A rental firm supplies small self-driving tote carriers to warehouses for a season at a time. Each carries one tote between conveyor stations, takes it on and hands it over on a powered roller deck, and charges itself at a dock. The units get hard use. They are knocked by trolleys, run by people new to them, and sent on by van to the next site. Dented or worn items must be changed on site with hand tools, and one person must be able to change the battery with the robot on its wheels. A robot without power must still be easy to push out of an aisle.

Floors are smooth indoor concrete, mopped at times, and people walk in the same aisles. The firm wants a middle-priced machine. The maker is a sheet-metal and machine shop. It can't pay for moulds or press tools at this volume, and it deburrs large pieces by hand.

| Item | Target or limit |
|---|---|
| Yearly volume | 150 |
| Load | one tote, 400 x 300 mm, long side across its travel, up to 30 kg |
| Station conveyors | roller tops 762 mm above the floor, 0.3 m/s |
| Dock contacts | two, one above the other, 28 mm apart, centred 92 mm above the floor |
| Overall width | 550 mm at most, for 600 mm doors |
| Turning on the spot | within an 800 mm circle |
| Travel speed | 1.4 m/s at least |
| Running time | 8 h between charges |
| Door thresholds | 5 mm, laden |
| Emergency stop | withstands a 300 N blow |
| Empty mass | 90 kg at most |
| Safety | ISO 3691-4 |

## Design

**What the numbers ask for**

The rollers stand 762 mm up on a base that must pass a 600 mm door, so the robot is tall and narrow. The heavy items go low and the deck stands on a light pedestal. I budget 70 kg empty. The pieces add up to an estimated 77 kg, so I size the wheels for 77 kg, or 107 kg with the tote.

Three cases govern: a laden stop on a damp floor, the front casters at a 5 mm threshold, and a 300 N blow on a stop button.

**Two drives in a narrow base**

Two driven wheels at mid-length let the robot turn on the spot. Each 200 W servo with brake and encoder is 145 mm long. A straight gearbox adds at least 60 mm, so two drives end to end need 410 mm. There are 350 mm between the wheels, and even a base widened to the 550 mm limit gives only 404 mm. So each motor lies fore and aft on a 15:1 right-angle gearbox with a hollow output.

The wheels are 150 mm. At 200 rpm they give π x 0.15 x 200 / 60 = 1.57 m/s. The rated 8.6 Nm gives 8.6 / 0.075 = 115 N per wheel, 229 N together. The axle runs in two 6004 bearings in its own carrier, so the gearbox carries torque only.

**Grip without a sinking deck**

Six wheels on an uneven floor need some springing. If all six stood on springs of 4 N/mm, the 294 N tote would sink the deck by 294 / 24 = 12 mm, out of line with the station. So four unsprung swivel casters set the height and only the drives are sprung.

Each drive rides on a milled carriage that slides upright on two 12 mm rods, with 10 mm of travel each way. On a swing arm, driving torque would change the tyre's load; on an upright slide it doesn't. Two springs of about 2 N/mm, squeezed from 118 to 70 mm, and the module's own weight put about 246 N on each tyre. The ends of travel change that by 40 N.

At a threshold the two front casters carry 294 N laden. A 30 mm radius wheel at a 5 mm step needs 294 x 16.6 / 25 = 195 N of push, against 229 N. That takes a friction of 195 / 492 = 0.40. The drive wheels then climb with 246 x 0.027 = 6.6 Nm each.

The price is that tyre load doesn't grow with payload: laden, only 47% of the weight is braked. At a friction of 0.25 the tyres alone hold 123 N, or 1.15 m/s². A slide from full speed is then 1.57² / 2.3 = 1.07 m. Response adds 0.24 m and sensor error 0.25 m, 1.56 m in all. The protective field at that speed reaches 1.8 m.

**A neck the scanner can see out of**

One 270 degree scanner watches at 275 mm, under a top plate that also carries the pedestal. Supports beside it would cut its view, and a second scanner would add cost. I open the base into a neck at the front and sides. The scanner's blind quarter reaches 45 degrees either side of straight back. The front posts lie within 35 degrees of that line, and the raised rear shell starts at 44 degrees.

So the top plate reaches 115 mm forward from the front posts to the front uprights. At 10 mm thick it stays under 30 MPa in the worst blow. It and the 5 mm mid plate are aluminium; in steel of the same thickness the two would add about 17 kg and bring the robot to 94 kg, over the limit.

**Moving the tote**

Once on the deck, a 300 mm tote on rollers at 77.5 mm pitch stands on at least three. Six motor rollers would need six drivers and six leads. One 40 W motor roller turns the other five through round belts, and gives 2.4 / 0.027 = 89 N. Even at a rolling drag of 5%, the tote asks for 15 N.

The bent rails carry the rollers. Their folded lips stand 450 mm apart and guide the tote, so there are no separate guide strips. A guard behind the front lip shuts in the belts.

**A pedestal that can be dented**

A folded cabinet could carry the deck, but then one dent would put the deck out of level. I use a welded frame of 25 mm tube, with 1.2 mm panels screwed round it. The two stop buttons sit in panels, so a channel behind each passes the blow to a frame tie.

**Made without tools of its own**

At 150 a year, sheet and plate are laser-cut and bent. The steel chassis locates itself by tabs and slots before welding: a base plate, two side walls, two ribs and four caster shelves. Axles, carriers and spacers are turned. The three sensor and lamp holders with awkward shapes are printed in nylon. The shell is rolled aluminium, each half from one blank. Most large sheets are brushed by hand along their cut edges while flat, which is a real labour cost.

Motors, gearboxes, wheels, casters, rollers, battery, controllers and sensors are bought.

**Power, stopping and leads**

The battery holds 25.6 V x 40 Ah = 1,024 Wh. Eight hours at an average of 100 W take 800 Wh. It sits low between the rear casters.

Stop buttons, scanner and sonars go to a two-channel safety controller, which ramps the robot down, takes off the torque and closes the brakes. A locking pull knob frees both brakes by Bowden cable, without power.

Motor leads bow over the gearboxes with slack for the carriage's travel. The leads from the base to the pedestal rise behind the neck wall, out of the scanner's view. Each shell half has one plug and enough loop to be drawn 150 mm off.

**Assembly and repair**

The chassis takes casters, drive modules, drivers, scanner and battery, in that order. The mid plate with its electrics follows, then the front shell, top plate, pedestal, rear shell and lid. The deck is built on the bench and set on the lid; its sensors and the service door come last.

To change the battery, undo three screws, slide off the rear shell, pull the plugs, undo the strap's four screws and draw the pack out to the rear. A door in the left panel opens on the fuses and the deck's plugs.

**Check against the brief**

- Tote: met for size, with 25 mm free each side. The 30 kg load is to be tested.
- Stations: met. Rollers at 735 + 27 = 762 mm; up to 0.33 m/s, set down to 0.3.
- Dock contacts: met, 28 mm apart about 92 mm.
- Width: met, 496 mm over the main switch.
- Turning circle: met, about 720 mm over the antenna lead.
- Speed: met by calculation, 1.57 m/s.
- Running time: to be tested; it rests on the 100 W average.
- Threshold: to be tested laden and wet, also after a halt in front of one. The motors have the push, but from rest it takes a friction of 0.40, which a wet floor may not give: at 0.25 the tyres hold 123 N of the 195 N. So the robot is programmed to take thresholds at 0.5 m/s, and to back off 0.3 m for a run-up if it has halted in front of one. That speed brings 107 x 0.5² / 2 = 13 J, where lifting all of it over takes 1,050 x 0.005 = 5 J. To reach it in 0.3 m takes 13 / 0.3 = 43 N, which the tyres hold in the wet.
- Stop blow: to be tested, on an empty robot. Support and tie hold by calculation: about 4 MPa where the support meets the tie, and 300 x 350 / 4 = 26 Nm in the longer tie, about 25 MPa. The 1.2 mm panel round the button and the frame's foot pads, each on one screw, have yet to be worked out before release. But a push held at that force would tip the empty robot: 300 x 0.625 = 188 Nm against 509 x 0.150 + 246 x 0.195 = 124 Nm, sideways over the casters, turned inward, and the sprung tyre. Stop buttons belong at least 0.6 m above the floor, so they stay. Tipping remains a risk, and a label on each of the four pedestal panels warns against leaning on the robot. That doesn't close it: the buyer must say whether 300 N can be held or only struck. If held, wider casters alone won't do: the widest stance within the 550 mm gives 509 x 0.204 + 246 x 0.195 = 152 Nm. The buyer would then have to ease the width or mass limit as well.
- Mass: 77 kg estimated, inside the limit but over my own budget; to be weighed.
- ISO 3691-4: to be tested, the laden stop first. The performance levels of the safety functions are still to be calculated.
- On-site repair and battery change: provided for, to be tested with a technician. The weak spot is a dented pedestal panel: its screws are driven from above, so the deck and lid come off first.
- Pushing without power: to be tested.
- Trolley knocks and van transport: not shown. The knock to design for has to be agreed with the buyer and the frame checked for it; lashing points aren't in the model yet.
- Volume: suits the processes chosen.
- Price: not costed.

design.py (build123d, millimetres) builds the pieces and their assembly, and ends with product, the parts list, where each made piece names the folder of its shop programs. Its other words: bodies: what moves as one, the first standing still; joins: how the copies of a body hold; joints: a tree, each at 0 in the pose drawn; stops: copies that meet at the end of a range; couples: gears, screws, belts and cables; rolls: how it runs on the floor; springs: their two ends; cables: drawn only; order: each copy with the way it comes from, and how far; show: about six seconds of the product at work; along: threaded on before the wire is fixed; carries: the load of its use; yearly: how many are made in a year; spec: the ratings, loads, sizes and flows of such a product; drives: what moves each axis; tools: tool points with their payload. Part 1 of 4:

FILE: design.py
"""Laser-navigated tote robot: a differential drive base, a pedestal and a powered roller deck. The front faces -y; the tote travels along x."""
from functools import cache
from math import cos, radians, sin, sqrt, tan

from build123d import *


UP, DOWN, RIGHT, LEFT, REAR, FRONT = (0, 0, 1), (0, 0, -1), (1, 0, 0), (-1, 0, 0), (0, 1, 0), (0, -1, 0)
ON, UNDER = (Align.CENTER, Align.CENTER, Align.MIN), (Align.CENTER, Align.CENTER, Align.MAX)
SIDES = (1, -1)
QUARTERS = [(1, -1), (-1, -1), (1, 1), (-1, 1)]

# ---------------------------------------------------------------- Base outline and levels
HALF_W, HALF_L = 240, 275
FRONT_R, REAR_R = 135, 90
CORNER = (HALF_W - FRONT_R, FRONT_R - HALF_L)  # centre of the right front corner
STEP_Y = 35  # behind this the shell rises to the top plate
SEAM = 0.5
SKIRT_Z, SHELL_T = 25, 2
FLOOR_Z, FLOOR_T = SKIRT_Z + SHELL_T, 5
FLOOR_TOP = FLOOR_Z + FLOOR_T
MID_Z, MID_T = 240, 5
MID_TOP = MID_Z + MID_T
TOP_Z, TOP_T = 306, 10
TOP_TOP = TOP_Z + TOP_T
CLEAR = {3: 3.4, 4: 4.5, 5: 5.5, 6: 6.6, 8: 9}  # clearance holes, ISO 273
LOOSE = 5.2  # for an M4 screw whose place depends on a bend or a weld
PITCH = {3: 0.5, 4: 0.7, 5: 0.8, 6: 1, 8: 1.25}
CLINCH = {3: (4.2, 6.3, 1.5), 4: (5.4, 7.9, 2), 6: (8.7, 11, 4)}  # shank, body, height
STANDOFF_D, PANEL_NUT_H = 4.2, 4
SINK = 2.24  # countersink over thread diameter, ISO 10642
PLATE_EDGE, SHEET_EDGE = 0.5, 0.3  # cut edges that a hand meets: chamfered on plates, brushed on sheet before it is bent
SCREW_RIM = 40  # a hole with a shorter rim than this takes a screw, pin or clinch nut, and stays square

# ---------------------------------------------------------------- Welded chassis
WALL_X, WALL_T, WALL_HALF, WALL_FLANGE = 109, 3, 255, 33
WALL_OUT = WALL_X + WALL_T
WALL_TABS, TAB, RIB_TAB, TAB_PLAY = (-242, -98, 98, 242), 20, 15, 0.2
ARCH_HALF, ARCH_Z = 72, 160
WALL_NOTCH, WALL_WINDOWS, WALL_WINDOW_Z = (82, 228), ((115, 50), (230, 30)), (110, 206)  # half length and z; y and width
FRONT_RIB_Y, REAR_RIB_Y = -168, 75  # their front faces
RIB_TAB_Z, FRONT_RIB_FOOT = (180, 208), 168
FRONT_SOCKET_Z, RIB_TONGUE = 142, 22  # the front shell's one socket stands in a tongue of the front rib, between the motors; half width
STATION_AT, STATION_D, STATION_DEEP, STATION_HEAD = (0, 30), 30, 45, ((17, 0), (17, 2), (16, 3))  # it reads the coded tag at the foot of a dock or conveyor
STATION_Z = FLOOR_Z - PANEL_NUT_H  # its two nuts clamp the base plate and set its face 20 over the floor
SPINE_HALF, SPINE_STEP, FLOOR_HALF, WING_X = 118, 224, 266, 232
WHEEL_SLOT, HUB_SLOT = (170, 76), (119, 46)
SHELF_BACK, SHELF_T, SHELF_L, SHELF_HALF, SHELF_CLIP, SHELF_TABS = 68, 4, 102, 58, (26, 34), (-30, 30)
CASTER_X, CASTER_Y, CASTER_H, CASTER_D, CASTER_TRAIL, CASTER_HOLES = 170, {-1: 180, 1: 205}, 82, 60, 20, 46
CASTER_ROOM = CASTER_X - WALL_OUT  # 58 round each swivel, of which the wheel sweeps 51
MID_SCREWS = [(sx * 127, y) for sx in (1, -1) for y in (-200, -100, 100, 200)]
BATTERY, BATTERY_Y, BATTERY_TRAY_T = (204, 160, 180), 161, 1.5
BATTERY_Z = FLOOR_TOP + BATTERY_TRAY_T
BATTERY_TOP, BATTERY_REAR = BATTERY_Z + BATTERY[2], BATTERY_Y + BATTERY[1] / 2
BATTERY_PLUGS, BATTERY_MOUTH = {"power": (-48, (36, 16, 48)), "can": (38, (14, 10, 20))}, 130  # x and housing; on the rear face, open upward at this height
BATTERY_SOCKETS = {name: (x, (BATTERY[1] + size[1]) / 2) for name, (x, size) in BATTERY_PLUGS.items()}
BATTERY_PAD, BATTERY_PLAY = (120, 25, 4.5), 3  # foam, squeezed by a third, takes up the pack's tolerance in front, above and at both sides
BATTERY_LIP, FRONT_PAD_Z = 32, 144
STRAP_W, STRAP_T, STRAP_SCREWS = 50, 2, (-14, 14)
STRAP_FOOT_Y, STRAP_HEAD_Z = 256, 229

# ---------------------------------------------------------------- Drive module
# Its frame: the origin on the axle in the gearbox's face, z outward, x toward the motor.
WHEEL_D, WHEEL_W, TRACK, TREAD = 150, 40, 390, 8
AXLE_Z, FACE_X = WHEEL_D / 2, 132
WHEEL_IN = (TRACK - WHEEL_W) / 2 - FACE_X
WHEEL_OUT, WEB_OUT = WHEEL_IN + WHEEL_W, WHEEL_IN + 25
RIM_R = WHEEL_D / 2 - TREAD
# The carriage slides upright on two rods, so that neither driving nor braking changes the tyre's load.
TRAVEL, ROD_Y, ROD_D, ROD_TAP = 10, 62, 12, 18
CARRIAGE_WEB, CARRIAGE_W, CARRIAGE_LOBE, CARRIAGE_LOW, CARRIAGE_HIGH, BOSS_W = 10, 36, 42, -25, 55, 32
ROD_X, CARRIAGE_HALF = FACE_X + CARRIAGE_W / 2, ROD_Y + BOSS_W / 2
BALL_BUSH, BUSH_SEAT = (ROD_D + 0.03, 21, 30), 21.03  # LM12UU: bore, outside, length; its seat leaves room for retaining compound
PILOT_D, PILOT_L, BOLT_CIRCLE = 50, 3, 70  # 60 mm servo flange
FLANGE_HOLES = [(sx * BOLT_CIRCLE / sqrt(8), sy * BOLT_CIRCLE / sqrt(8)) for sx in (1, -1) for sy in (1, -1)]
WHEEL_BEARING, SPACER_L = (20, 42, 12, 27), 5.5  # 6004: bore, outside, width, inner ring
SPIGOT_Z = PILOT_L + 0.5  # the carrier's spigot stops short of the gearbox's, so that the screws clamp the carriage
# The outer rings lie between the carrier's lip and a circlip, so the axle has a stop both ways, with 0.1 to 0.5 of play.
LIP_Z = WHEEL_IN - SPACER_L
BEARING_Z = (LIP_Z - 2 * WHEEL_BEARING[2] - SPACER_L, LIP_Z - WHEEL_BEARING[2])
GROOVE_D, CIRCLIP_GROOVE, CIRCLIP_T, CIRCLIP_BACK, CIRCLIP_LUG = 44.5, 1.85, 1.75, 4.1, 5.9  # DIN 472 42 x 1.75
CIRCLIP_Z = BEARING_Z[0] - CIRCLIP_GROOVE
COLLAR_Z = 1  # the axle's collar stands 2 off the floor of the gearbox's recess
CARRIER_FLANGE = CARRIAGE_WEB + 8
CARRIER_OUTSIDE = [(24.48, SPIGOT_Z), (24.98, SPIGOT_Z + 0.5), (24.98, CARRIAGE_WEB), (41.5, CARRIAGE_WEB), (42, CARRIAGE_WEB + 0.5), (42, CARRIER_FLANGE - 0.5), (41.5, CARRIER_FLANGE), (27, CARRIER_FLANGE), (27, LIP_Z + 2), (26, LIP_Z + 3)]
CARRIER_INSIDE = [(21.5, SPIGOT_Z), (21, SPIGOT_Z + 0.5), (21, LIP_Z), (18, LIP_Z), (18, LIP_Z + 3)]  # 42 H7
STUB_END, AXLE_END, AXLE_TAP = -30, WEB_OUT - 1, 20
AXLE_OUTSIDE = [(6.5, STUB_END), (6.99, STUB_END + 0.5), (6.99, COLLAR_Z), (12.5, COLLAR_Z), (13, COLLAR_Z + 0.5), (13, BEARING_Z[0]), (10.005, BEARING_Z[0]), (10.005, LIP_Z), (9.98, LIP_Z + 1), (9.98, AXLE_END - 1), (9, AXLE_END)]  # 14 f7, 20 k6, then 20 f7
WHEEL_KEY, STUB_KEY = (6, 20, 3.5, WHEEL_IN + 12), (5, 20, 3, -16)  # DIN 6885: width, length, depth in the shaft, middle
RIM_GROOVES, RIM_GROOVE = (10, 20, 30), (2, 5)  # depth, width: they key the tread
RIM_FACE = [(RIM_R - deep, WHEEL_IN + z + side * RIM_GROOVE[1] / 2) for z in RIM_GROOVES for deep, side in ((0, -1), (RIM_GROOVE[0], -1), (RIM_GROOVE[0], 1), (0, 1))]
HUB_OUTSIDE = [(RIM_R - 0.5, WHEEL_IN), (RIM_R, WHEEL_IN + 0.5), *RIM_FACE, (RIM_R, WHEEL_OUT - 0.5), (RIM_R - 0.5, WHEEL_OUT)]
HUB_INSIDE = [(10.5, WHEEL_IN), (10, WHEEL_IN + 0.5), (10, WEB_OUT), (RIM_R - 5, WEB_OUT), (RIM_R - 5, WHEEL_OUT - 1), (RIM_R - 4, WHEEL_OUT)]
HUB_HOLES, HUB_KEYWAY = (8, 25, 44), 12.8  # count, diameter, radius; depth from the axis
END_WASHER = (32, 4)
INNER_SPACER, OUTER_SPACER = (20.2, 26), (36, 41.8)
KEYSEATS = [(WHEEL_KEY, WHEEL_BEARING[0] / 2), (STUB_KEY, 7)]  # each with its shaft's radius
MOTOR_DEPTH, MOTOR_FACE, MOTOR_SIDE, RATIO = 58, 65, 60, 15
CLAMP_SCREW = (11.5, 3, 10)  # across the slit of the gearbox's input hub
STATOR_L, BRAKE_L, ENCODER_L = 85, 35, 25
MOTOR_SOCKETS, MOTOR_SOCKET_Y = {"power": 70, "brake": 102, "encoder": 132}, -5  # behind the flange; beside the middle
# The brake's hand release, in the motor's frame: x up, z along the shaft
LEVER_PIVOT, LEVER_T, LEVER_ARM, LEVER_TOE, LEVER_SWING = (36, 8, -112), 4, 30, 7, 20
ABUTMENT_Z, ABUTMENT_T, WIRE_D = -56, 6, 1.5
SPRING_D, SPRING_WIRE, SPRING_COILS, SPRING_FREE, SPRING_FITTED = 23, 2.2, 13, 118, 70
CAP_Z, CAP_T, CAP_SPIGOT, CAP_BORE = AXLE_Z + CARRIAGE_HIGH, 3, 3, 13
SPRING_Z, CAP_NOSE = CAP_Z + CAP_T, CAP_T + SPRING_FITTED - TRAVEL
CAP_OUTSIDE = [(10, -CAP_SPIGOT), (10.49, 0.5 - CAP_SPIGOT), (10.49, 0), (11.5, 0), (12, 0.5), (12, CAP_T - 0.5), (11.5, CAP_T), (8.75, CAP_T), (8.75, CAP_NOSE - 0.5), (8.25, CAP_NOSE)]
ROD_TOP = SPRING_Z + SPRING_FITTED
BUFFER = (28, AXLE_Z + CARRIAGE_LOW - TRAVEL - FLOOR_TOP)
GUIDE_BRACKET, GUIDE_T, GUIDE_HOLE = (54, 27), 3, 7.5  # shelf and leg; the holes let the carriage align the rods
GUIDE_BOLTS = [(s * 38, ROD_TOP - 16) for s in SIDES]  # y, z

# ---------------------------------------------------------------- Shell fittings
CLIP_W, CLIP_LEG, CLIP_HOLE = 24, 26, 16  # clips inside the shell
PEG_L, PEG_SLOT, PEG_PLAY = 8, 6, 1  # the lower clips' pegs slide into the base plate, so each shell comes off after its upper screws
LIGHT_Z, LIGHT_H, LIGHT_ANGLES, LIGHT_LAMPS, LIGHT_LEAD = 168, 16, (-66, -10), 7, -20
PLUG_SLOT = (12, 7)  # behind each strip: it passes a JST XH plug of three poles
SONAR_Z, SONAR_ANGLE, SONAR_GAP, SONAR_D = 141, -46, 26, 16
SONAR_FLANGE, SONAR_SCREWS, SONAR_BACK = (46, 22, 1.6), [(-20, 8.5), (20, -8.5), (20, 8.5), (-20, -8.5)], 12
SONAR_CASE = (32, 20, 12)  # potted, behind the flange
VENT_ANGLE, VENT = -31, (3, 20)
FRONT_SONAR_Z, LAMP_Z = 135, 102
LENS_T, POD_DEEP = 3, 13
SONAR_SPREAD = 5.6  # degrees from the middle of a corner sonar to each can
SHELL_INSIDE = FRONT_R - SHELL_T
LENS_ANGLES, LENS_H = (LIGHT_ANGLES[0] - 4, LIGHT_ANGLES[1] + 4), LIGHT_H + 4
STRIP_R = SHELL_INSIDE - POD_DEEP + 3
LAMP_HEAD = ((9, 0), (9, 1.5), (7, 1.5), (6, 4, 2))
START_HEAD = ((9.5, 0), (9.5, 1), (8, 2), (6.3, 2), (6.3, 1.5), (6, 1.5), (6, 3))
STOP_HEAD = ((15, 0), (15, 7), (10, 7), (10, 14), (20, 14), (20, 22, 3), (8, 26))
SMALL_DEEP, LARGE_DEEP = 26, 42
SOCKET_HEAD, REAR_SOCKET_AT = ((13, 0), (13, 3), (11.5, 3), (11.5, 14)), (80, 255)  # M23: each shell half has one plug
GUARD_X, GUARD_Z, GUARD_HEAD = 135, 170, ((13, 0), (13, 2), (12, 3), (9, 3), (9, 2))  # two sonars watch the rear
SWITCH_AT, START_AT, PANEL_HOLE, SMALL_HOLE = (112, 274), (68, 268), 22.3, 16.2  # y, z
SWITCH_PANEL_END, SWITCH_FOOT = 146, 28  # switch and button stand on the chassis, in a panel flush with the rear shell
SWITCH_SCREWS = [(HALF_W - 17, y) for y in (89, 137)]
CHARGE_Z, CHARGE_BLOCK, CHARGE_SCREW = 92, (90, 64, 8), 38
CONTACT, CONTACT_GAP, CONTACT_SUNK, CONTACT_SCREW = (60, 16, 4), 28, 2.2, 20
CONTACT_BUSH, BUSH_HOLE = (4.3, 8, 6), 8.2  # brass, from the contact to its lug, so that no plastic lies in the clamp
BUSH_PROUD = CONTACT_BUSH[2] + CONTACT_SUNK - CHARGE_BLOCK[2]
WASHER_M4, LUG_T, LUG_L, LUG_D = (4.3, 9, 0.8), 0.8, 18, 5
CONTACT_POCKET = (CONTACT[0] + 0.4, CONTACT[1] + 0.4, 5.2)

# ---------------------------------------------------------------- Neck
SCANNER_Y, SCANNER_HOLE, SCANNER_Z, SCANNER_SCREW = -216, 92, 208, 20
SCANNER_BRACKET_W, SCANNER_BRACKET_T, SCANNER_BOLTS = 70, 3, [(-22, 182), (22, 182)]
SOUND_AT, SOUND_HOLE, SOUND_SCREW, SOUND_FLANGE, SOUND_WASHER = (174, -164), 38, 24, 3, 0.5
RIM, GLOW_T = 12, 2
GLOW_SCREWS = [(sx * 50, y) for sx in (1, -1) for y in (-55, 20)]
POST_D, POST_TAP = 20, 20
POST_OUTSIDE = [(POST_D / 2 - 0.5, 0), (POST_D / 2, 0.5), (POST_D / 2, TOP_Z - MID_TOP - 0.5), (POST_D / 2 - 0.5, TOP_Z - MID_TOP)]
POSTS = [(sx * 95, y) for sx in (1, -1) for y in (-60, 232)]
NECK_WALL_Y, NECK_WALL_T, NECK_SCREWS = STEP_Y + 1, 1.5, [(sx * x, 52) for sx in (1, -1) for x in (155, 195)]
NECK_LIGHT_Z, NECK_LEAD_X = 290, 60
RISER = (190, 28, 60)  # cable slot: length, width, y
TOP_WINDOW = [(168, 46), (168, 152), (50, 152), (50, 230)]  # its right half, over all fuses and plugs
REAR_NOTCH = (60, 195)  # half width, y: for the pack's leads
DRIVER_LEAD, PLUG_HOLE = (158, 80), 26  # passes an XT60 plug

# ---------------------------------------------------------------- Electrics
TRAY_T, DECK_TRAY, DECK_TRAY_Y = 2, (290, 170, 20), -60
DECK_TRAY_Z = TOP_TOP + DECK_TRAY[2]
DECK_TRAY_SCREWS = [(sx * (DECK_TRAY[0] / 2 + 13), DECK_TRAY_Y + y) for sx in (1, -1) for y in (-65, 65)]
EAR, EAR_T = 6, 3  # the units' screws stand this far beyond their cases
BAY_Y, BAY_Z = 178, 160  # outside each side wall, which cools them: the driver behind, its braking resistor in front
DRIVER, RESISTOR, RESISTOR_SOCKETS = (72, 108, 33), (30, 108, 15), {"driver": (0, 6)}
DRIVER_SOCKETS = {"motor": (-18, -39), "brake": (18, -39), "encoder": (-18, -13), "resistor": (18, -13), "can 1": (-18, 13), "can 2": (18, 13), "power": (-18, 39), "safety": (18, 39)}
COMPUTER, COMPUTER_AT = (110, 115, 42), (-165, 165)
COMPUTER_SOCKETS = {"power": (42, -46), "scanner": (42, -26), "can": (22, -46), "radio": (22, -26)}
CONVERTER, CONVERTER_AT, CONVERTER_SOCKETS = (70, 100, 30), (145, 180), {"power": (-20, -40)}
SAFETY, SAFETY_AT = (70, 126, 23), (22, -60)
SAFETY_SOCKETS = {"power": (-23, 52), "scanner": (0, 52), "reset": (23, 52), "left drive": (-23, 26), "right drive": (23, 26), "release": (-23, 0), "roller": (23, 0),
                  "stop 2": (-23, -26), "stop 1": (0, -26), "can": (23, -26), "station": (-23, -52), "sonars": (0, -52)}
SONAR_CONTROLLER, SONAR_CONTROLLER_AT = (100, 62, 28), (0, -191)  # on the top plate, between the frame's front feet
SONAR_CONTROLLER_SOCKETS = {"safety": (-12, 0), "front": (12, 0), "rear": (36, 0)}
ROLLER_DRIVER, ROLLER_DRIVER_AT = (60, 100, 25), (100, -60)
ROLLER_DRIVER_SOCKETS = {"power": (12, 39), "motor": (-12, 39), "safety": (-12, -13), "can 1": (12, -39), "can 2": (-12, -39)}
RADIO, RADIO_AT = (90, 56, 25), (-78, -17)
RADIO_SOCKETS = {"antenna": (-30, 0), "network": (0, 0), "power": (30, 0)}
SOCKET_H, BOARD_T, BOARD_HOLE, BOARD_EDGE = 6, 1.6, 3.2, 5
POWER_BOARD, POWER_AT, POWER_Z = (170, 100), (0, 130), MID_Z + 12
DRIVE_FUSES, FUSE_PEG = {"left drive": (46, -8), "right drive": (70, -8)}, 2.4
POWER_SOCKETS = {"minus": (-40, 28), "plus": (-16, 28), "to switch": (16, 28), "from switch": (40, 28), "charge": (-72, 12), "docked": (-74, -16),
                 "left drive": (42, -36), "right drive": (66, -36), "roller": (22, -36), "converter": (0, -30),
                 "deck": (-32, -40), "radio": (-44, -40), "computer": (-56, -40), "safety": (-68, -40)}
TERMINAL_H, COVER_H, COVER_T, COVER_HOLES = 7, 22, 2, [(-28, 45), (28, 45), (-15, -2)]  # over the board: the leads' middle, and the cover
COVER = [(-46, -9), (-7, -9), (-7, 6), (47, 6), (47, 52), (-46, 52)]  # over the four terminals and all unswitched copper; the fuses stay free
IO_BOARD, DECK_IO_AT, IO_STANDOFF = (120, 80), (-78, -100), 8
IO_SOCKETS = {"sensor 1": (-42, -32), "light 1": (-27, -32), "out 1": (-12, -32), "out 2": (12, -32), "light 2": (27, -32), "sensor 2": (42, -32),
              "power": (-42, 32), "can 1": (-24, 32), "can 2": (-8, 32), "can 3": (8, 32), "light 3": (28, 32), "docked": (42, 32)}

# ---------------------------------------------------------------- Pedestal
PED_X, PED_Y, PED_CHAMFER, PANEL_T = 200, 268, 80, 1.2
LID_Z, LID_T = 665, 3
PANEL_H, PANEL_FLANGE, PANEL_SCREW = LID_Z - TOP_TOP, 30, 20
END_SCREW_X, SIDE_SCREW_Y = 80, 120
GROMMET_HOLE, RAIL_GROMMET, LEAD_D, ANTENNA_LEAD_D = 20, (172, -250), 4, 2.5  # a diaphragm stretches over the plug and closes round the lead
GLAND_D, GLAND_H, GLAND_THREAD, GLAND_ACROSS, TWIN = 16, 20, 9, 20, 2.2  # split glands seal the lid; no electrics lie under them
GLAND_X, SENSOR_GLAND_Y, ROLLER_GLAND_Y = 152, -160, 180
RELEASE_X, RELEASE_Z, RELEASE_DEEP, RELEASE_PULL, RELEASE_WIRES = -165, 560, 36, 10, (3.5, -3.5)  # the brake release, on the left rear chamfer
DOOR, DOOR_WINDOW, DOOR_Z = (316, 210), (280, 190), 446  # on the left side
DOOR_SCREWS = [(sx * 149, sy * 80) for sx, sy in QUARTERS]
TUBE, TUBE_WALL, UPRIGHT_Y, TIE_Z = 25, 1.5, 175, 625
PAD, PAD_Y, DECK_SCREW_Y, DOWEL_Y, VENT_D = (40, 80, 6), 196, 213, 228, 4
DECK_HOLE, DOWEL_D, DOWEL_HOLE = 8, 6, 6.8  # with room for the welded frame's tolerance
ROLLER_PITCH = 77.5
FRAME_X = ROLLER_PITCH  # the deck's screws lie between two rollers
STOP_Z, BRACE = TIE_Z, (44, 40, 2)  # width, height, thickness
WARNING_LABEL, WARNING_ASIDE = (70, 40, 0.3), 70  # one on each panel, level with the stop buttons and beside them
BRACE_L = (PED_Y - PANEL_T - UPRIGHT_Y - TUBE / 2, PED_X - PANEL_T - FRAME_X - TUBE / 2)  # from the rear and the left panel
UPRIGHT_L, LONG_TIE_L, SHORT_TIE_L = PANEL_H - 2 * PAD[2], 2 * UPRIGHT_Y - TUBE, 2 * FRAME_X - TUBE

# ---------------------------------------------------------------- Roller deck
RAIL_Z, RAIL_TOP, RAIL_L, RAIL_T = LID_Z + LID_T, 800, 445, 2.5
RAIL_FOOT, RAIL_HEAD, RAIL_LIP = 75, 50, 34  # the lip ends 4 over the rollers' crowns
LIP_HOLES, LIP_HOLE_Z, LIP_HOLE_D = (135, 168, 201), 782, 7
ROLLER_Z, ROLLER_D, TUBE_D, ROLLER_WALL = 735, 54, 50, 1.5
ROLLER_X = [(k - 2.5) * ROLLER_PITCH for k in range(6)]
DRIVEN = 2  # the motor roller
IDLERS = [k for k in range(6) if k != DRIVEN]
# Along a roller, z runs from the front rail's web to the rear one's
SPAN = 2 * (HALF_L - RAIL_T)
HEAD_END, JOURNAL, JOURNAL_D, SLEEVE_FROM, SLEEVE_SHORT = 3, 13, 15, 38, 7
GROOVES, GROOVE_ROOT, GROOVE_W, BELT_D = (17, 29), 20, 5, 4.8
SHAFT_HEX, SHAFT_TAP, SHAFT_PROUD, HEX_PLAY = 11, 16, 5, 0.4  # an idler's rear end stands in a hexagon hole, which holds it against its bolt
TORQUE_PLATE, TORQUE_HAT, TORQUE_SCREW, STUB_L = (96, 30, 3), (23, 34), 38, 14  # the hat's half width and depth: nut and lead stay inside the rail
MOTOR_SPAN = SPAN - TORQUE_HAT[1]
MEMBER = (40, 25, 446, 2)  # width, height, length, thickness
# A guard behind the front lip shuts the belts in: it stands 2 off the sleeves, and nowhere more than 4 off rail or roller
BELT_GUARD_T, BELT_GUARD_HOLE, BELT_GUARD_HALF = 2, ROLLER_D + 4, ROLLER_X[-1] + 5
BELT_GUARD_Y, BELT_GUARD_DEEP = RAIL_HEAD - RAIL_T - HALF_L, RAIL_HEAD - 2 * RAIL_T - 2
BELT_GUARD_Z, BELT_GUARD_SCREWS, DECK_LEAD_Z = (RAIL_Z + RAIL_T + 3, RAIL_TOP - RAIL_T - 3.5), (-151.5, 0, 151.5), 690
HEAD_X, HEAD_Y, HEAD_POSTS, HEAD_POST_L, HEAD_PLATE, HEAD = 195, -250, 30, 60, (58, 38, 2), (56, 36, 18)
HEAD_POST_X = [s * HEAD_X + k * HEAD_POSTS / 2 for s in SIDES for k in SIDES]
SENSOR_LEAD_X, ANTENNA_X, ANTENNA_H, ANTENNA_MAGNET = 155, -120, 146, (20, 3)


# ================================================================ Helpers
def at(x, y, z, way=UP, x_dir=None):
    """A place whose z points the given way."""
    return Location(Plane((x, y, z), x_dir=x_dir or (REAR if abs(way[0]) > 0.9 else RIGHT), z_dir=way))


def polar(angle, radius, side=1):
    """A point about the centre of a front corner."""
    return side * (CORNER[0] + radius * cos(radians(angle))), CORNER[1] + radius * sin(radians(angle))


def on_corner(angle, radius, z, side=1):
    """A place on a front corner that faces outward."""
    c, s = cos(radians(angle)), sin(radians(angle))
    return at(*polar(angle, radius, side), z, (side * c, s, 0), (-s, side * c, 0))


def outline(points, plane=Plane.XY):
    """A closed outline through (x, y) or (x, y, corner radius)."""
    with BuildSketch(plane) as sketch:
        Polygon(*[p[:2] for p in points], align=None)
        for x, y, *radius in points:
            if radius:
                fillet(sketch.vertices().sort_by_distance((x, y, 0))[0], radius[0])
    return sketch.sketch


def folded(points, t, plane=Plane.XY):
    """The section of a bent sheet that lies to the left of the line through the points. A third number is an inside radius other than t."""
    spots = [Vector(p[0], p[1]) for p in points]
    ways = [(b - a).normalized() for a, b in zip(spots, spots[1:])]
    near, far = [], []
    for point, spot, before, after in zip(points, spots, [ways[0], *ways], [*ways, ways[-1]]):
        across = Vector(-before.Y - after.Y, before.X + after.X) * (t / (1 + before.dot(after)))
        turn, r = before.cross(after).Z, point[2] if len(point) > 2 else t
        radii = ([r + t], [r]) if turn > 1e-6 else ([r], [r + t]) if turn < -1e-6 else ([], [])
        near.append((spot.X, spot.Y, *radii[0]))
        far.append(((spot + across).X, (spot + across).Y, *radii[1]))
    return outline(near + far[::-1], plane)


def turned(outside, inside=None):
    """Half the section of a round piece, from its outside and inside as (radius, z)."""
    return outline([*outside, *(inside or [(0, outside[0][1]), (0, outside[-1][1])])[::-1]], Plane.XZ)


def ring(bore, outside, start, end, edge=0.3):
    """Outside and inside of a plain ring with broken edges."""
    r, R = bore / 2, outside / 2
    return [(R - edge, start), (R, start + edge), (R, end - edge), (R - edge, end)], [(r + edge, start), (r, start + edge), (r, end - edge), (r + edge, end)]


def sector(inner, outer, start, end, z):
    """Part of a ring about the right front corner."""
    with BuildSketch(Plane.XY.offset(z)) as sketch:
        with BuildLine():
            for radius in (inner, outer):
                CenterArc(CORNER, radius, start, end - start)
            for angle in (start, end):
                Line(polar(angle, inner), polar(angle, outer))
        make_face()
    return sketch.sketch


def bore(places, d, depth):
    """Holes that go down from each place."""
    with Locations(*places):
        Cylinder(d / 2, depth, align=UNDER, mode=Mode.SUBTRACT)


def countersink(places, d, depth):
    with Locations(*places):
        CounterSinkHole(CLEAR[d] / 2, SINK * d / 2, depth, 90)


def circles(points, d):
    with Locations(*points):
        Circle(d / 2, mode=Mode.SUBTRACT)


def window(x, y, w, h, r=0):
    with Locations((x, y)):
        RectangleRounded(w, h, r, mode=Mode.SUBTRACT) if r else Rectangle(w, h, mode=Mode.SUBTRACT)


def rims(face):
    """The outline of a plate's face, then its openings other than screw holes."""
    return [face.outer_wire(), *[wire for wire in face.inner_wires() if wire.length > SCREW_RIM]]


def break_plate_edges(part, size):
    """Chamfers the rims of both faces; at size 0 the plate stays as cut."""
    if size:
        faces = part.faces().filter_by(Plane.XY)
        chamfer([edge for face in faces for wire in rims(face) for edge in wire.edges()], size)


def break_sheet_edges(part, size):
    """Breaks the cut edges on both faces, other than those of screw holes; at size 0 the sheet stays as cut."""
    if size:
        beside = {}
        for face in part.faces():
            for edge in face.edges():
                beside.setdefault(edge, []).append(face)
        skin, cut = list(part.faces().filter_by(GeomType.PLANE).sort_by(SortBy.AREA)[-2:]), []
        for face in skin:
            for edge in face.edges():
                other, middle = next(f for f in beside[edge] if f != face), edge @ 0.5
                if face.normal_at(middle).dot(other.normal_at(middle)) > 0.99:
                    skin += [other] * (other not in skin)
                elif not edge.is_closed or edge.length > SCREW_RIM:
                    cut.append(edge)
        chamfer(cut, size)


def plan(inset=0):
    """The outline of the base."""
    w, l = HALF_W - inset, HALF_L - inset
    return [(w, -l, FRONT_R - inset), (w, l, REAR_R - inset), (-w, l, REAR_R - inset), (-w, -l, FRONT_R - inset)]


def board_holes(size, centre=(0, 0)):
    return [(centre[0] + sx * (size[0] / 2 - BOARD_EDGE), centre[1] + sy * (size[1] / 2 - BOARD_EDGE)) for sx, sy in QUARTERS]


def unit_holes(size, centre=(0, 0)):
    return [(centre[0], centre[1] + s * (size[1] / 2 + EAR)) for s in SIDES]


def xy(places):
    return [(p.position.X, p.position.Y) for p in places]


# ================================================================ Places that several pieces share
MODULES = [at(s * FACE_X, 0, AXLE_Z, (s, 0, 0), FRONT) for s in SIDES]
CARRIAGES = [at(s * FACE_X, 0, AXLE_Z, (s, 0, 0), (0, s, 0)) for s in SIDES]
MOTORS = [at(s * (FACE_X - MOTOR_DEPTH), -MOTOR_FACE, AXLE_Z, REAR, UP) for s in SIDES]
RODS = [(s * ROD_X, k * ROD_Y) for s in SIDES for k in SIDES]
CASTERS = [(sx * CASTER_X, sy * CASTER_Y[sy]) for sx, sy in QUARTERS]
SHELVES = [(sx * CASTER_X, sy * (CASTER_Y[sy] - SHELF_BACK)) for sx, sy in QUARTERS]
WING_Y = {end: y - CASTER_ROOM for end, y in CASTER_Y.items()}
CASTER_SCREWS = [(sx * CASTER_HOLES / 2, sy * CASTER_HOLES / 2) for sx, sy in QUARTERS]
CASTER_BOLTS = [(x + dx, y + dy) for x, y in CASTERS for dx, dy in CASTER_SCREWS]
DECK_SCREWS = [(sx * FRAME_X, sy * DECK_SCREW_Y) for sx, sy in QUARTERS]
FRAME_DOWELS = [(s * FRAME_X, s * DOWEL_Y) for s in SIDES]
PANEL_SCREWS = [(sx * END_SCREW_X, sy * (PED_Y - PANEL_SCREW)) for sx, sy in QUARTERS] + [(sx * (PED_X - PANEL_SCREW), sy * SIDE_SCREW_Y) for sx, sy in QUARTERS]
LID_SCREWS = [(0, PANEL_SCREW - PED_Y), (0, PED_Y - PANEL_SCREW), (PED_X - PANEL_SCREW, 0), (PANEL_SCREW - PED_X, 0)]
SOUND_SCREWS = [(SOUND_AT[0], SOUND_AT[1] + s * SOUND_SCREW) for s in SIDES]
DRIVERS, RESISTORS = [[at(s * WALL_OUT, y, BAY_Z, (s, 0, 0), (0, s, 0)) for s in SIDES] for y in (BAY_Y, -BAY_Y)]
BAY_SCREWS = [unit * Pos(*p) for pair in zip(DRIVERS, RESISTORS) for unit in pair for p in unit_holes(DRIVER)]
NECK_UNIT_SCREWS = unit_holes(COMPUTER, COMPUTER_AT) + unit_holes(CONVERTER, CONVERTER_AT)
POWER_HOLES = board_holes(POWER_BOARD) + [(0, BOARD_EDGE - POWER_BOARD[1] / 2)] + COVER_HOLES
POWER_POSTS = [(POWER_AT[0] + x, POWER_AT[1] + y) for x, y in POWER_HOLES]
POWER_SCREWS, COVER_SCREWS = POWER_POSTS[:-len(COVER_HOLES)], POWER_POSTS[-len(COVER_HOLES):]
DECK_UNIT_SCREWS = unit_holes(ROLLER_DRIVER, ROLLER_DRIVER_AT) + unit_holes(RADIO, RADIO_AT) + unit_holes(SAFETY, SAFETY_AT)
SONAR_CONTROLLER_SCREWS = unit_holes(SONAR_CONTROLLER, SONAR_CONTROLLER_AT)


def clips(end_x, side_ys, end, z, way):
    """Clips of one shell half at one level: the origin at the hole, x toward the shell, z into the clip's angle."""
    ends = [at(x, end * (HALF_L - CLIP_HOLE), z, way, (0, end, 0)) for x in end_x]
    return ends + [at(s * (HALF_W - CLIP_HOLE), y, z, way, (s, 0, 0)) for s in SIDES for y in side_ys]


LOW_CLIPS = [clip for end in (-1, 1) for clip in clips((-70, 70), (end * (WING_Y[end] - 20),), end, SKIRT_Z - PEG_PLAY, UP)]
FRONT_CLIPS = clips((-80, 80), (10,), -1, MID_Z, DOWN)
REAR_CLIPS = clips((), (56, 160), 1, TOP_Z, DOWN)
SONARS = [at(0, SONAR_BACK - HALF_L, FRONT_SONAR_Z, FRONT)] + [on_corner(SONAR_ANGLE, FRONT_R - SONAR_BACK - 1, SONAR_Z, s) for s in SIDES]
ROLLERS = [at(x, -SPAN / 2, ROLLER_Z, REAR) for x in ROLLER_X]
GLANDS = [(GLAND_X, SENSOR_GLAND_Y), (GLAND_X, ROLLER_GLAND_Y), (-GLAND_X, SENSOR_GLAND_Y)]  # the last takes the antenna's lead too
RAIL_GROMMETS = [(s * RAIL_GROMMET[0], RAIL_GROMMET[1]) for s in SIDES]
PLATE_GROMMETS = [(s * DRIVER_LEAD[0], DRIVER_LEAD[1]) for s in SIDES]
GUARDS = [at(s * GUARD_X, HALF_L, GUARD_Z, REAR) for s in SIDES]
RELEASE = at(RELEASE_X, PED_Y + PED_X - PED_CHAMFER + RELEASE_X, RELEASE_Z, (-1, 1, 0), (1, 1, 0))
DOOR_PLACE = at(-PED_X, 0, DOOR_Z, LEFT)
CHARGER = at(0, HALF_L, CHARGE_Z, REAR)
CONTACT_SCREWS = [(sx * CONTACT_SCREW, sy * CONTACT_GAP / 2) for sx, sy in QUARTERS]
TERMINAL_SCREWS, HOLDING_SCREWS = [[(x, y) for x, y in CONTACT_SCREWS if sign * x * y > 0] for sign in SIDES]
TERMINALS = [CHARGER * at(x, y, 0, DOWN, (-x, 0, 0)) for x, y in TERMINAL_SCREWS]  # x runs along the lug
BLOCK_SCREWS = [(s * CHARGE_SCREW, 0) for s in SIDES]


# ================================================================ Chassis
def base_quarter(end):
    """From the hub's slot round the wing and past the caster to the front or the rear edge."""
    (slot_x, slot_y), (hub_x, hub_y), wing = WHEEL_SLOT, HUB_SLOT, WING_Y[end]
    points = [(hub_x, hub_y, 4), (slot_x, hub_y, 4), (slot_x, slot_y, 4), (WING_X, slot_y, 4), (WING_X, wing, 1), (WALL_OUT, wing, 15),
              (WALL_OUT, SPINE_STEP, 4), (SPINE_HALF, SPINE_STEP + SPINE_HALF - WALL_OUT, 4), (SPINE_HALF, FLOOR_HALF, 8)]
    return [(x, end * y, r) for x, y, r in points]


def peg_slot(x, y):
    """Open and flared toward the end from which its shell comes."""
    end, r = 1 if y > 0 else -1, PEG_SLOT / 2
    mouth = WING_Y[end] if abs(x) > SPINE_HALF else FLOOR_HALF
    side = [(r, abs(y) - r, r - 0.5), (r, mouth - 3), (r + 2, mouth + 1)]
    return outline([(x + s * dx, end * dy, *radius) for s in SIDES for dx, dy, *radius in side[::s]][::end])


@cache
def make_base_plate(edge=PLATE_EDGE):
    half = base_quarter(-1)[::-1] + base_quarter(1)
    with BuildPart() as part:
        with BuildSketch():
            add(outline(half + [(-x, y, r) for x, y, r in half[::-1]]))
            window(0, BATTERY_Y, 150, 110, 15)
            for s in SIDES:
                for y in WALL_TABS:
                    window(s * (WALL_X + WALL_T / 2), y, WALL_T + 3 * TAB_PLAY, TAB + TAB_PLAY)
            for (x, y), (_, end) in zip(SHELVES, QUARTERS):
                for dx in SHELF_TABS:
                    window(x + dx, y + end * SHELF_T / 2, TAB + TAB_PLAY, SHELF_T + 3 * TAB_PLAY)
            for x, y in xy(LOW_CLIPS):
                add(peg_slot(x, y), mode=Mode.SUBTRACT)
            circles(RODS, CLEAR[6])
            circles([STATION_AT], STATION_D + 0.5)
            circles([(x, STRAP_FOOT_Y) for x in STRAP_SCREWS], 4)
        extrude(amount=FLOOR_T)
        break_plate_edges(part, edge)
    return part.part


@cache
def make_side_wall(edge=SHEET_EDGE):
    """The origin lies on the base plate in the wall's inner face; the flange points to +x."""
    high = MID_Z - FLOOR_TOP
    with BuildPart() as part:
        extrude(folded([(WALL_FLANGE, high), (0, high), (0, 0)], WALL_T, Plane.XZ), amount=WALL_HALF, both=True)
        with Locations(*[(WALL_T / 2, y, 0) for y in WALL_TABS]):
            Box(WALL_T, TAB, FLOOR_T - 1, align=UNDER)
        with BuildSketch(Plane.YZ.offset(-1)):
            RectangleRounded(2 * ARCH_HALF, 2 * (ARCH_Z - FLOOR_TOP), 15)
            for y, w in WALL_WINDOWS:
                with Locations(*[(s * y, sum(WALL_WINDOW_Z) / 2 - FLOOR_TOP) for s in SIDES]):
                    RectangleRounded(w, WALL_WINDOW_Z[1] - WALL_WINDOW_Z[0], 12)
            with Locations((0, WALL_NOTCH[1] - FLOOR_TOP)):
                RectangleRounded(2 * WALL_NOTCH[0], 30, 3, align=(Align.CENTER, Align.MIN))  # the guide is lowered through it
            with Locations(*[(s * (y + WALL_T / 2), z - FLOOR_TOP) for s in SIDES for y in (FRONT_RIB_Y, REAR_RIB_Y) for z in RIB_TAB_Z]):
                Rectangle(WALL_T + TAB_PLAY, RIB_TAB + TAB_PLAY)
            with Locations(*[(y, z - FLOOR_TOP) for y, z in GUIDE_BOLTS]):
                Circle(CLINCH[6][0] / 2)
            with Locations(*[p for s in SIDES for p in unit_holes(DRIVER, (s * BAY_Y, BAY_Z - FLOOR_TOP))]):
                Circle(CLINCH[4][0] / 2)
        extrude(amount=WALL_FLANGE + 2, mode=Mode.SUBTRACT)
        bore([(x - WALL_X, y, high) for x, y in MID_SCREWS if x > 0], CLINCH[6][0], WALL_T)
        break_sheet_edges(part, edge)
    return part.part


def rib(foot):
    """A cross rib from z = foot up, with its tabs; y of the sketch is the height above the floor."""
    with BuildSketch() as sketch:
        with Locations((0, foot)):
            Rectangle(2 * WALL_X, MID_Z - 1 - foot, align=(Align.CENTER, Align.MIN))
        with Locations(*[(0, z) for z in RIB_TAB_Z]):
            Rectangle(2 * WALL_OUT - 1, RIB_TAB)
    return sketch.sketch


@cache
def make_front_rib():
    with BuildPart() as part:
        with BuildSketch():
            add(rib(FRONT_RIB_FOOT))
            with Locations((0, FRONT_SOCKET_Z - RIB_TONGUE)):
                RectangleRounded(2 * RIB_TONGUE, FRONT_RIB_FOOT - FRONT_SOCKET_Z + 2 * RIB_TONGUE, 10, align=(Align.CENTER, Align.MIN))
            circles([(0, FRONT_SOCKET_Z)], PANEL_HOLE)
            for s in SIDES:
                window(s * 69, 204, 56, 46, 10)
            circles(SCANNER_BOLTS, CLINCH[4][0])
        extrude(amount=WALL_T)
    return part.part


@cache
def make_rear_rib():
    with BuildPart() as part:
        with BuildSketch():
            add(rib(FLOOR_TOP))
            window(0, 90, 170, 70, 12)
            window(0, 188, 170, 50, 12)
            circles([(x, STRAP_HEAD_Z) for x in STRAP_SCREWS], CLINCH[4][0])
        extrude(amount=WALL_T)
    return part.part


@cache
def make_caster_shelf():
    """The origin lies on the base plate at the foot of the leg; the shelf points to +y."""
    top = CASTER_H + SHELF_T - FLOOR_TOP
    with BuildPart() as part:
        extrude(folded([(SHELF_L, top), (0, top), (0, 0)], SHELF_T, Plane.YZ), amount=SHELF_HALF, both=True)
        with Locations(*[(x, SHELF_T / 2, 0) for x in SHELF_TABS]):
            Box(TAB, SHELF_T, FLOOR_T - 1, align=UNDER)
        for s in SIDES:
            corner = [(s * SHELF_HALF, SHELF_L - SHELF_CLIP[1]), (s * SHELF_HALF, SHELF_L), (s * (SHELF_HALF - SHELF_CLIP[0]), SHELF_L)]
            extrude(outline(corner), amount=top, dir=UP, mode=Mode.SUBTRACT)
        bore([(x, SHELF_BACK + y, top) for x, y in CASTER_SCREWS], CLINCH[6][0], SHELF_T)
    return part.part


@cache
def make_battery_tray():
    half, lip = BATTERY[0] / 2 + BATTERY_PLAY + BATTERY_TRAY_T, BATTERY_LIP
    with BuildPart() as part:
        extrude(folded([(-half, lip), (-half, 0), (half, 0), (half, lip)], BATTERY_TRAY_T, Plane.XZ), amount=BATTERY[1] / 2 - 4, both=True)
    return part.part


@cache
def make_battery_strap():
    """It hooks over the pack from the rear rib to the base plate; the origin lies on the plate behind the pack."""
    top, front = BATTERY_TOP + BATTERY_PLAY - FLOOR_TOP, REAR_RIB_Y + WALL_T - BATTERY_REAR
    with BuildPart() as part:
        extrude(folded([(front, MID_Z - 3 - FLOOR_TOP), (front, top), (0, top), (0, 0), (24, 0)], STRAP_T, Plane.YZ), amount=STRAP_W / 2, both=True)
        bore([(x, STRAP_FOOT_Y - BATTERY_REAR, STRAP_T) for x in STRAP_SCREWS], LOOSE, STRAP_T)
        bore([at(x, front + STRAP_T, STRAP_HEAD_Z - FLOOR_TOP, REAR) for x in STRAP_SCREWS], LOOSE, STRAP_T)
    return part.part


@cache
def make_battery():
    with BuildPart() as part:
        Box(*BATTERY, align=ON)
        fillet(part.edges(), 4)
        for name, (_, size) in BATTERY_PLUGS.items():
            with Locations((*BATTERY_SOCKETS[name], BATTERY_MOUTH)):
                Box(*size, align=UNDER)
    return part.part


@cache
def make_battery_pad():
    with BuildPart() as part:
        Box(*BATTERY_PAD, align=ON)
    return part.part


@cache
def make_caster_plate():
    with BuildPart() as part:
        with BuildSketch():
            RectangleRounded(62, 62, 6)
            circles(CASTER_SCREWS, CLEAR[6])
        extrude(amount=-2.5)
        revolve(turned([(8, -13.5), (8, -11.05), (5, -11.05), (5, -6), (22, -6), (22, -2.5)]))
    return part.part


@cache
def make_caster_fork():
    hub = CASTER_D / 2 - CASTER_H
    with BuildPart() as part:
        revolve(turned(*ring(10.1, 46, -11, -6.05)))
        for x in (12, -14.5):
            extrude(outline([(-16, -10), (16, -10), (CASTER_TRAIL + 12, hub - 9, 8), (CASTER_TRAIL - 6, hub - 9, 8)], Plane.YZ.offset(x)), amount=2.5, dir=RIGHT)
        with Locations(at(0, CASTER_TRAIL, hub, RIGHT)):
            Cylinder(4, 33)
    return part.part


@cache
def make_caster_wheel():
    with BuildPart() as part:
        r = CASTER_D / 2
        revolve(outline([(4.05, -11.9), (8, -11.9), (10, -8), (20, -8), (22, -11), (r, -11, 4), (r, 11, 4), (22, 11), (20, 8), (10, 8), (8, 11.9), (4.05, 11.9)], Plane.XZ))
    return part.part


# ================================================================ Drive module
def carriage_outline():
    """The carriage seen along the axle, y up."""
    with BuildSketch() as sketch:
        add(outline([(CARRIAGE_HALF, CARRIAGE_LOW, 1), (CARRIAGE_HALF, CARRIAGE_HIGH, 1), (-CARRIAGE_HALF, CARRIAGE_HIGH, 1), (-CARRIAGE_HALF, CARRIAGE_LOW, 1)]))
        Circle(CARRIAGE_LOBE)
        fillet([v for v in sketch.vertices() if abs(abs(v.X) - sqrt(CARRIAGE_LOBE**2 - CARRIAGE_LOW**2)) < 0.1], 10)
    return sketch.sketch


@cache
def make_wheel_carriage():
    """A web for gearbox and hub carrier between two bosses for the ball bushes."""
    seats = [at(s * ROD_Y, CARRIAGE_HIGH, CARRIAGE_W / 2, REAR) for s in SIDES]
    with BuildPart() as part:
        extrude(carriage_outline(), amount=CARRIAGE_W)
        with Locations((0, 0, CARRIAGE_WEB)):
            Box(2 * ROD_Y - BOSS_W, 3 * CARRIAGE_HIGH, CARRIAGE_W, align=ON, mode=Mode.SUBTRACT)
        bore([(0, 0, CARRIAGE_WEB)], PILOT_D, CARRIAGE_WEB)
        bore([(x, y, CARRIAGE_WEB) for x, y in FLANGE_HOLES], CLEAR[5], CARRIAGE_WEB)
        bore(seats, BUSH_SEAT, CARRIAGE_HIGH - CARRIAGE_LOW)
        for mouths, d in (([(0, 0, CARRIAGE_WEB)], PILOT_D), (seats, BUSH_SEAT)):
            with Locations(*mouths):
                Cone(d / 2, d / 2 + 0.5, 0.5, align=UNDER, mode=Mode.SUBTRACT)
    return part.part

@cache
def make_guide_bracket():
    """It holds the rods' heads and seats the springs. The origin lies in the wall's outer face, level with the rods' ends."""
    shelf, leg = GUIDE_BRACKET
    with BuildPart() as part:
        extrude(folded([(shelf, GUIDE_T), (0, GUIDE_T), (0, -leg)], GUIDE_T, Plane.XZ), amount=CARRIAGE_HALF, both=True)
        bore([(ROD_X - WALL_OUT, s * ROD_Y, GUIDE_T) for s in SIDES], GUIDE_HOLE, GUIDE_T)
        bore([at(GUIDE_T, y, z - ROD_TOP, RIGHT) for y, z in GUIDE_BOLTS], GUIDE_HOLE, GUIDE_T)
    return part.part


@cache
def make_guide_rod():
    r, length = ROD_D / 2, ROD_TOP - FLOOR_TOP
    with BuildPart() as part:
        revolve(turned([(r - 0.5, 0), (r, 0.5), (r, length - 0.5), (r - 0.5, length)]))
        bore([at(0, 0, 0, DOWN), at(0, 0, length)], 6, ROD_TAP)
    return part.part


@cache
def make_ball_bush():
    with BuildPart() as part:
        revolve(turned(*ring(*BALL_BUSH[:2], 0, BALL_BUSH[2], 0.5)))
    return part.part


@cache
def make_hub_carrier():
    with BuildPart() as part:
        revolve(turned(CARRIER_OUTSIDE, CARRIER_INSIDE))
        bore([(0, 0, BEARING_Z[0])], GROOVE_D, CIRCLIP_GROOVE)
        bore([(x, y, CARRIER_FLANGE) for x, y in FLANGE_HOLES], CLEAR[5], CARRIER_FLANGE - CARRIAGE_WEB)
    return part.part


@cache
def make_circlip():
    r, lug = GROOVE_D / 2, CIRCLIP_LUG / 2
    eyes = [((r - lug - 0.1) * cos(radians(a)), (r - lug - 0.1) * sin(radians(a))) for a in (20, -20)]
    with BuildPart() as part:
        with BuildSketch():
            Circle(r)
            circles([(0.7, 0)], GROOVE_D - 2 * CIRCLIP_BACK + 1.4)
            add(outline([(0, 0), (2 * r, -2 * r * tan(radians(18))), (2 * r, 2 * r * tan(radians(18)))]), mode=Mode.SUBTRACT)
            with Locations(*eyes):
                Circle(lug)
            circles(eyes, 2.5)
        extrude(amount=CIRCLIP_T)
    return part.part


@cache
def make_axle():
    with BuildPart() as part:
        revolve(turned(AXLE_OUTSIDE))
        bore([(0, 0, AXLE_END)], 8, AXLE_TAP)
        for (w, length, depth, z), r in KEYSEATS:
            with BuildSketch(Plane((r - depth, 0, z), x_dir=UP, z_dir=RIGHT)):
                SlotOverall(length, w)
            extrude(amount=w, mode=Mode.SUBTRACT)
    return part.part


@cache
def make_key(w, length):
    with BuildPart() as part:
        with BuildSketch():
            SlotOverall(length, w)
        extrude(amount=w)
    return part.part


@cache
def make_inner_spacer():
    with BuildPart() as part:
        revolve(turned(*ring(*INNER_SPACER, 0, SPACER_L)))
    return part.part


@cache
def make_outer_spacer():
    with BuildPart() as part:
        revolve(turned(*ring(*OUTER_SPACER, 0, SPACER_L)))
    return part.part


@cache
def make_wheel_hub():
    count, d, radius = HUB_HOLES
    with BuildPart() as part:
        revolve(turned(HUB_OUTSIDE, HUB_INSIDE))
        with Locations((0, 0, WEB_OUT)), PolarLocations(radius, count):
            Hole(d / 2, WEB_OUT - WHEEL_IN)
        with Locations((0, 0, WHEEL_IN)):
            Box(HUB_KEYWAY, WHEEL_KEY[0], WHEEL_W, align=(Align.MIN, Align.CENTER, Align.MIN), mode=Mode.SUBTRACT)
    return part.part


@cache
def make_tyre():
    """Crowned, so that it scrubs little in a turn; cast into the rim's grooves and bonded."""
    r = WHEEL_D / 2
    with BuildPart() as part:
        revolve(outline([(RIM_R, WHEEL_IN + 0.5), (r - 0.5, WHEEL_IN + 0.5, 3), (r, WHEEL_IN + WHEEL_W / 2), (r - 0.5, WHEEL_OUT - 0.5, 3), (RIM_R, WHEEL_OUT - 0.5), *RIM_FACE[::-1]], Plane.XZ))
    return part.part


@cache
def make_end_washer():
    with BuildPart() as part:
        with BuildSketch():
            Circle(END_WASHER[0] / 2)
            circles([(0, 0)], CLEAR[8])
        extrude(amount=END_WASHER[1])
    return part.part


@cache
def make_gearbox_housing():
    """A bevel stage at the motor, then a planetary stage on the axle."""
    input_face = at(MOTOR_FACE, 0, -MOTOR_DEPTH, RIGHT)
    with BuildPart() as part:
        with BuildSketch():
            RectangleRounded(MOTOR_SIDE + 2, MOTOR_SIDE + 2, 5)
        extrude(amount=-8)
        Cylinder(PILOT_D / 2 - 0.02, PILOT_L, align=ON)
        Cylinder(MOTOR_SIDE / 2 - 2.5, 32, align=UNDER)
        with BuildSketch(Plane.XY.offset(-MOTOR_DEPTH)):
            RectangleRounded(56, 56, 5)
        extrude(amount=28, both=True)
        with BuildSketch(Plane(input_face)):
            RectangleRounded(MOTOR_SIDE, MOTOR_SIDE, 5)
        extrude(amount=-16)
        with Locations(input_face):
            Cylinder(24, MOTOR_FACE - 20, align=UNDER)
        revolve(turned([(19, -70.05), (19, -61), (6.05, -61), (6.05, -34), (23, -34), (23, -11.95), (12.53, -11.95), (12.53, -1), (18, -1), (18, PILOT_L)]), mode=Mode.SUBTRACT)
        bore([input_face], PILOT_D, PILOT_L + 0.5)
        bore([input_face], 35, 18)
        bore([input_face], 24.1, 35.05)
        with Locations(*[input_face * at(0, s * CLAMP_SCREW[0], -CLAMP_SCREW[2], (s, 0, 0)) for s in (1, -1)]):
            Cylinder(4, MOTOR_SIDE, align=ON, mode=Mode.SUBTRACT)  # for the clamp screw's key
        bore([input_face], 12.06, MOTOR_FACE)
        bore([(x, y, 0) for x, y in FLANGE_HOLES], 5, 8)
        bore([input_face * Pos(x, y) for x, y in FLANGE_HOLES], 5, 16)
    return part.part


@cache
def make_gearbox_output():
    with BuildPart() as part:
        revolve(turned([(18, -70), (18, -64.1), (12, -62.1), (6, -62.1), (6, -33), (22, -33), (22, -12), (12.5, -12), (12.5, -1.5)]))
        bore([(0, 0, 0)], 14, 1 - STUB_END)
        with Locations((0, 0, 0)):
            Box(9.3, STUB_KEY[0], -STUB_END, align=(Align.MIN, Align.CENTER, Align.MAX), mode=Mode.SUBTRACT)
    return part.part


@cache
def make_gearbox_input():
    """In the motor's frame: the clamp hub and the pinion shaft."""
    with BuildPart() as part:
        revolve(turned([(17, 4), (17, 16), (12, 16), (12, 35), (6, 35), (6, MOTOR_FACE - 18), (4, MOTOR_FACE - 12)]))
        bore([at(0, 0, 0, DOWN)], 14, 31)
        Box(20, 1.5, 22, align=(Align.MIN, Align.CENTER, Align.MIN), mode=Mode.SUBTRACT)
        seat = at(*CLAMP_SCREW, REAR)
        bore([seat * Pos(0, 0, 15)], 7.4, 15)
        bore([seat], CLEAR[4], CLAMP_SCREW[1])
        bore([seat], 4, 18)
    return part.part


def motor_section(z):
    with BuildSketch(Plane.XY.offset(z)) as sketch:
        Rectangle(MOTOR_SIDE, MOTOR_SIDE)
        chamfer(sketch.vertices(), 18)
    return sketch.sketch


def motor_socket(name):
    with Locations((MOTOR_SIDE / 2 - 3, MOTOR_SOCKET_Y, -MOTOR_SOCKETS[name])):
        Box(SOCKET_H + 3, 12, 14, align=(Align.MIN, Align.CENTER, Align.CENTER))


@cache
def make_motor_stator():
    with BuildPart() as part:
        with BuildSketch():
            RectangleRounded(MOTOR_SIDE, MOTOR_SIDE, 5)
            circles(FLANGE_HOLES, CLEAR[5])
        extrude(amount=-7)
        extrude(motor_section(0), amount=STATOR_L, dir=DOWN)
        Cylinder(PILOT_D / 2 - 0.02, PILOT_L, align=ON)
        motor_socket("power")
        eye = (LEVER_PIVOT[0] + LEVER_ARM, LEVER_PIVOT[1], ABUTMENT_Z)
        with Locations(eye):
            Cylinder(4, ABUTMENT_T, align=UNDER)  # the release cable's sheath bears here
            Box(eye[0] - MOTOR_SIDE / 2 + 1, 7, ABUTMENT_T, align=(Align.MAX, Align.CENTER, Align.MAX))
        bore([eye], WIRE_D + 1, ABUTMENT_T)
        bore([(0, 0, PILOT_L)], 14.06, STATOR_L + PILOT_L)
        bore([(0, 0, -14.95)], 31, STATOR_L - 29.9)
    return part.part


@cache
def make_motor_brake():
    with BuildPart() as part:
        extrude(motor_section(-STATOR_L), amount=BRAKE_L, dir=DOWN)
        motor_socket("brake")
        x, y, z = LEVER_PIVOT
        with Locations((x - 1, y - LEVER_T / 2 - 0.1, z)):
            Box(12, 3, 10, align=(Align.CENTER, Align.MAX, Align.CENTER))
        with Locations(at(x, y, z, REAR)):
            Cylinder(2, LEVER_T + 0.2)
            with Locations((0, 0, LEVER_T / 2 + 0.1)):
                Cylinder(3.5, 1.5, align=ON)
        bore([(0, 0, -STATOR_L)], 14.5, BRAKE_L)
        bore([(0, 0, -STATOR_L - 4.8)], 46, 4.4)
    return part.part


@cache
def make_brake_lever():
    """Pulled toward the shaft's end, it lifts the brake's armature; its two toes end its swing."""
    (x, y, z), swing = LEVER_PIVOT, radians(LEVER_SWING)
    drop = x - MOTOR_SIDE / 2
    points = [(-drop, -LEVER_TOE), (6, -3), (LEVER_ARM + 4, -3, 2), (LEVER_ARM + 4, 3, 2), (6, 3), ((LEVER_TOE * sin(swing) - drop) / cos(swing), LEVER_TOE)]
    with BuildPart() as part:
        extrude(outline([(x + up, z + along, *r) for up, along, *r in points], Plane.XZ.offset(-y)), amount=LEVER_T / 2, both=True)
        bore([at(x, y + LEVER_T / 2, z, REAR)], 4.06, LEVER_T)
    return part.part


@cache
def make_motor_encoder():
    with BuildPart() as part:
        with Locations((0, 0, -STATOR_L - BRAKE_L)):
            Cylinder(MOTOR_SIDE / 2 - 1, ENCODER_L, align=UNDER)
        fillet(part.edges().sort_by(Axis.Z)[0], 4)
        motor_socket("encoder")
        bore([(0, 0, -STATOR_L - BRAKE_L)], 40, ENCODER_L - 6)
    return part.part


@cache
def make_motor_rotor():
    """Shaft, magnets, brake disc and code disc."""
    disc, code = -STATOR_L - 5, -STATOR_L - BRAKE_L - 10
    with BuildPart() as part:
        revolve(turned([(17, code - 1), (17, code), (7, code), (7, disc - 4), (22, disc - 4), (22, disc), (7, disc), (7, 15 - STATOR_L), (15, 15 - STATOR_L), (15, -15), (7, -15), (7, 29.5), (6.5, 30)]))
    return part.part


@cache
def make_spring():
    with BuildPart() as part:
        Cylinder(SPRING_D / 2, SPRING_FITTED, align=ON)
        bore([(0, 0, SPRING_FITTED)], SPRING_D - 2 * SPRING_WIRE, SPRING_FITTED)
    return part.part


@cache
def make_spring_cap():
    """The spring's seat on the carriage; its nose guides the spring and is the bump stop."""
    with BuildPart() as part:
        revolve(turned(CAP_OUTSIDE))
        bore([(0, 0, CAP_NOSE)], CAP_BORE, CAP_NOSE + CAP_SPIGOT)
    return part.part


@cache
def make_buffer():
    with BuildPart() as part:
        revolve(turned(*ring(ROD_D - 0.3, BUFFER[0], 0, BUFFER[1], 0.5)))
    return part.part
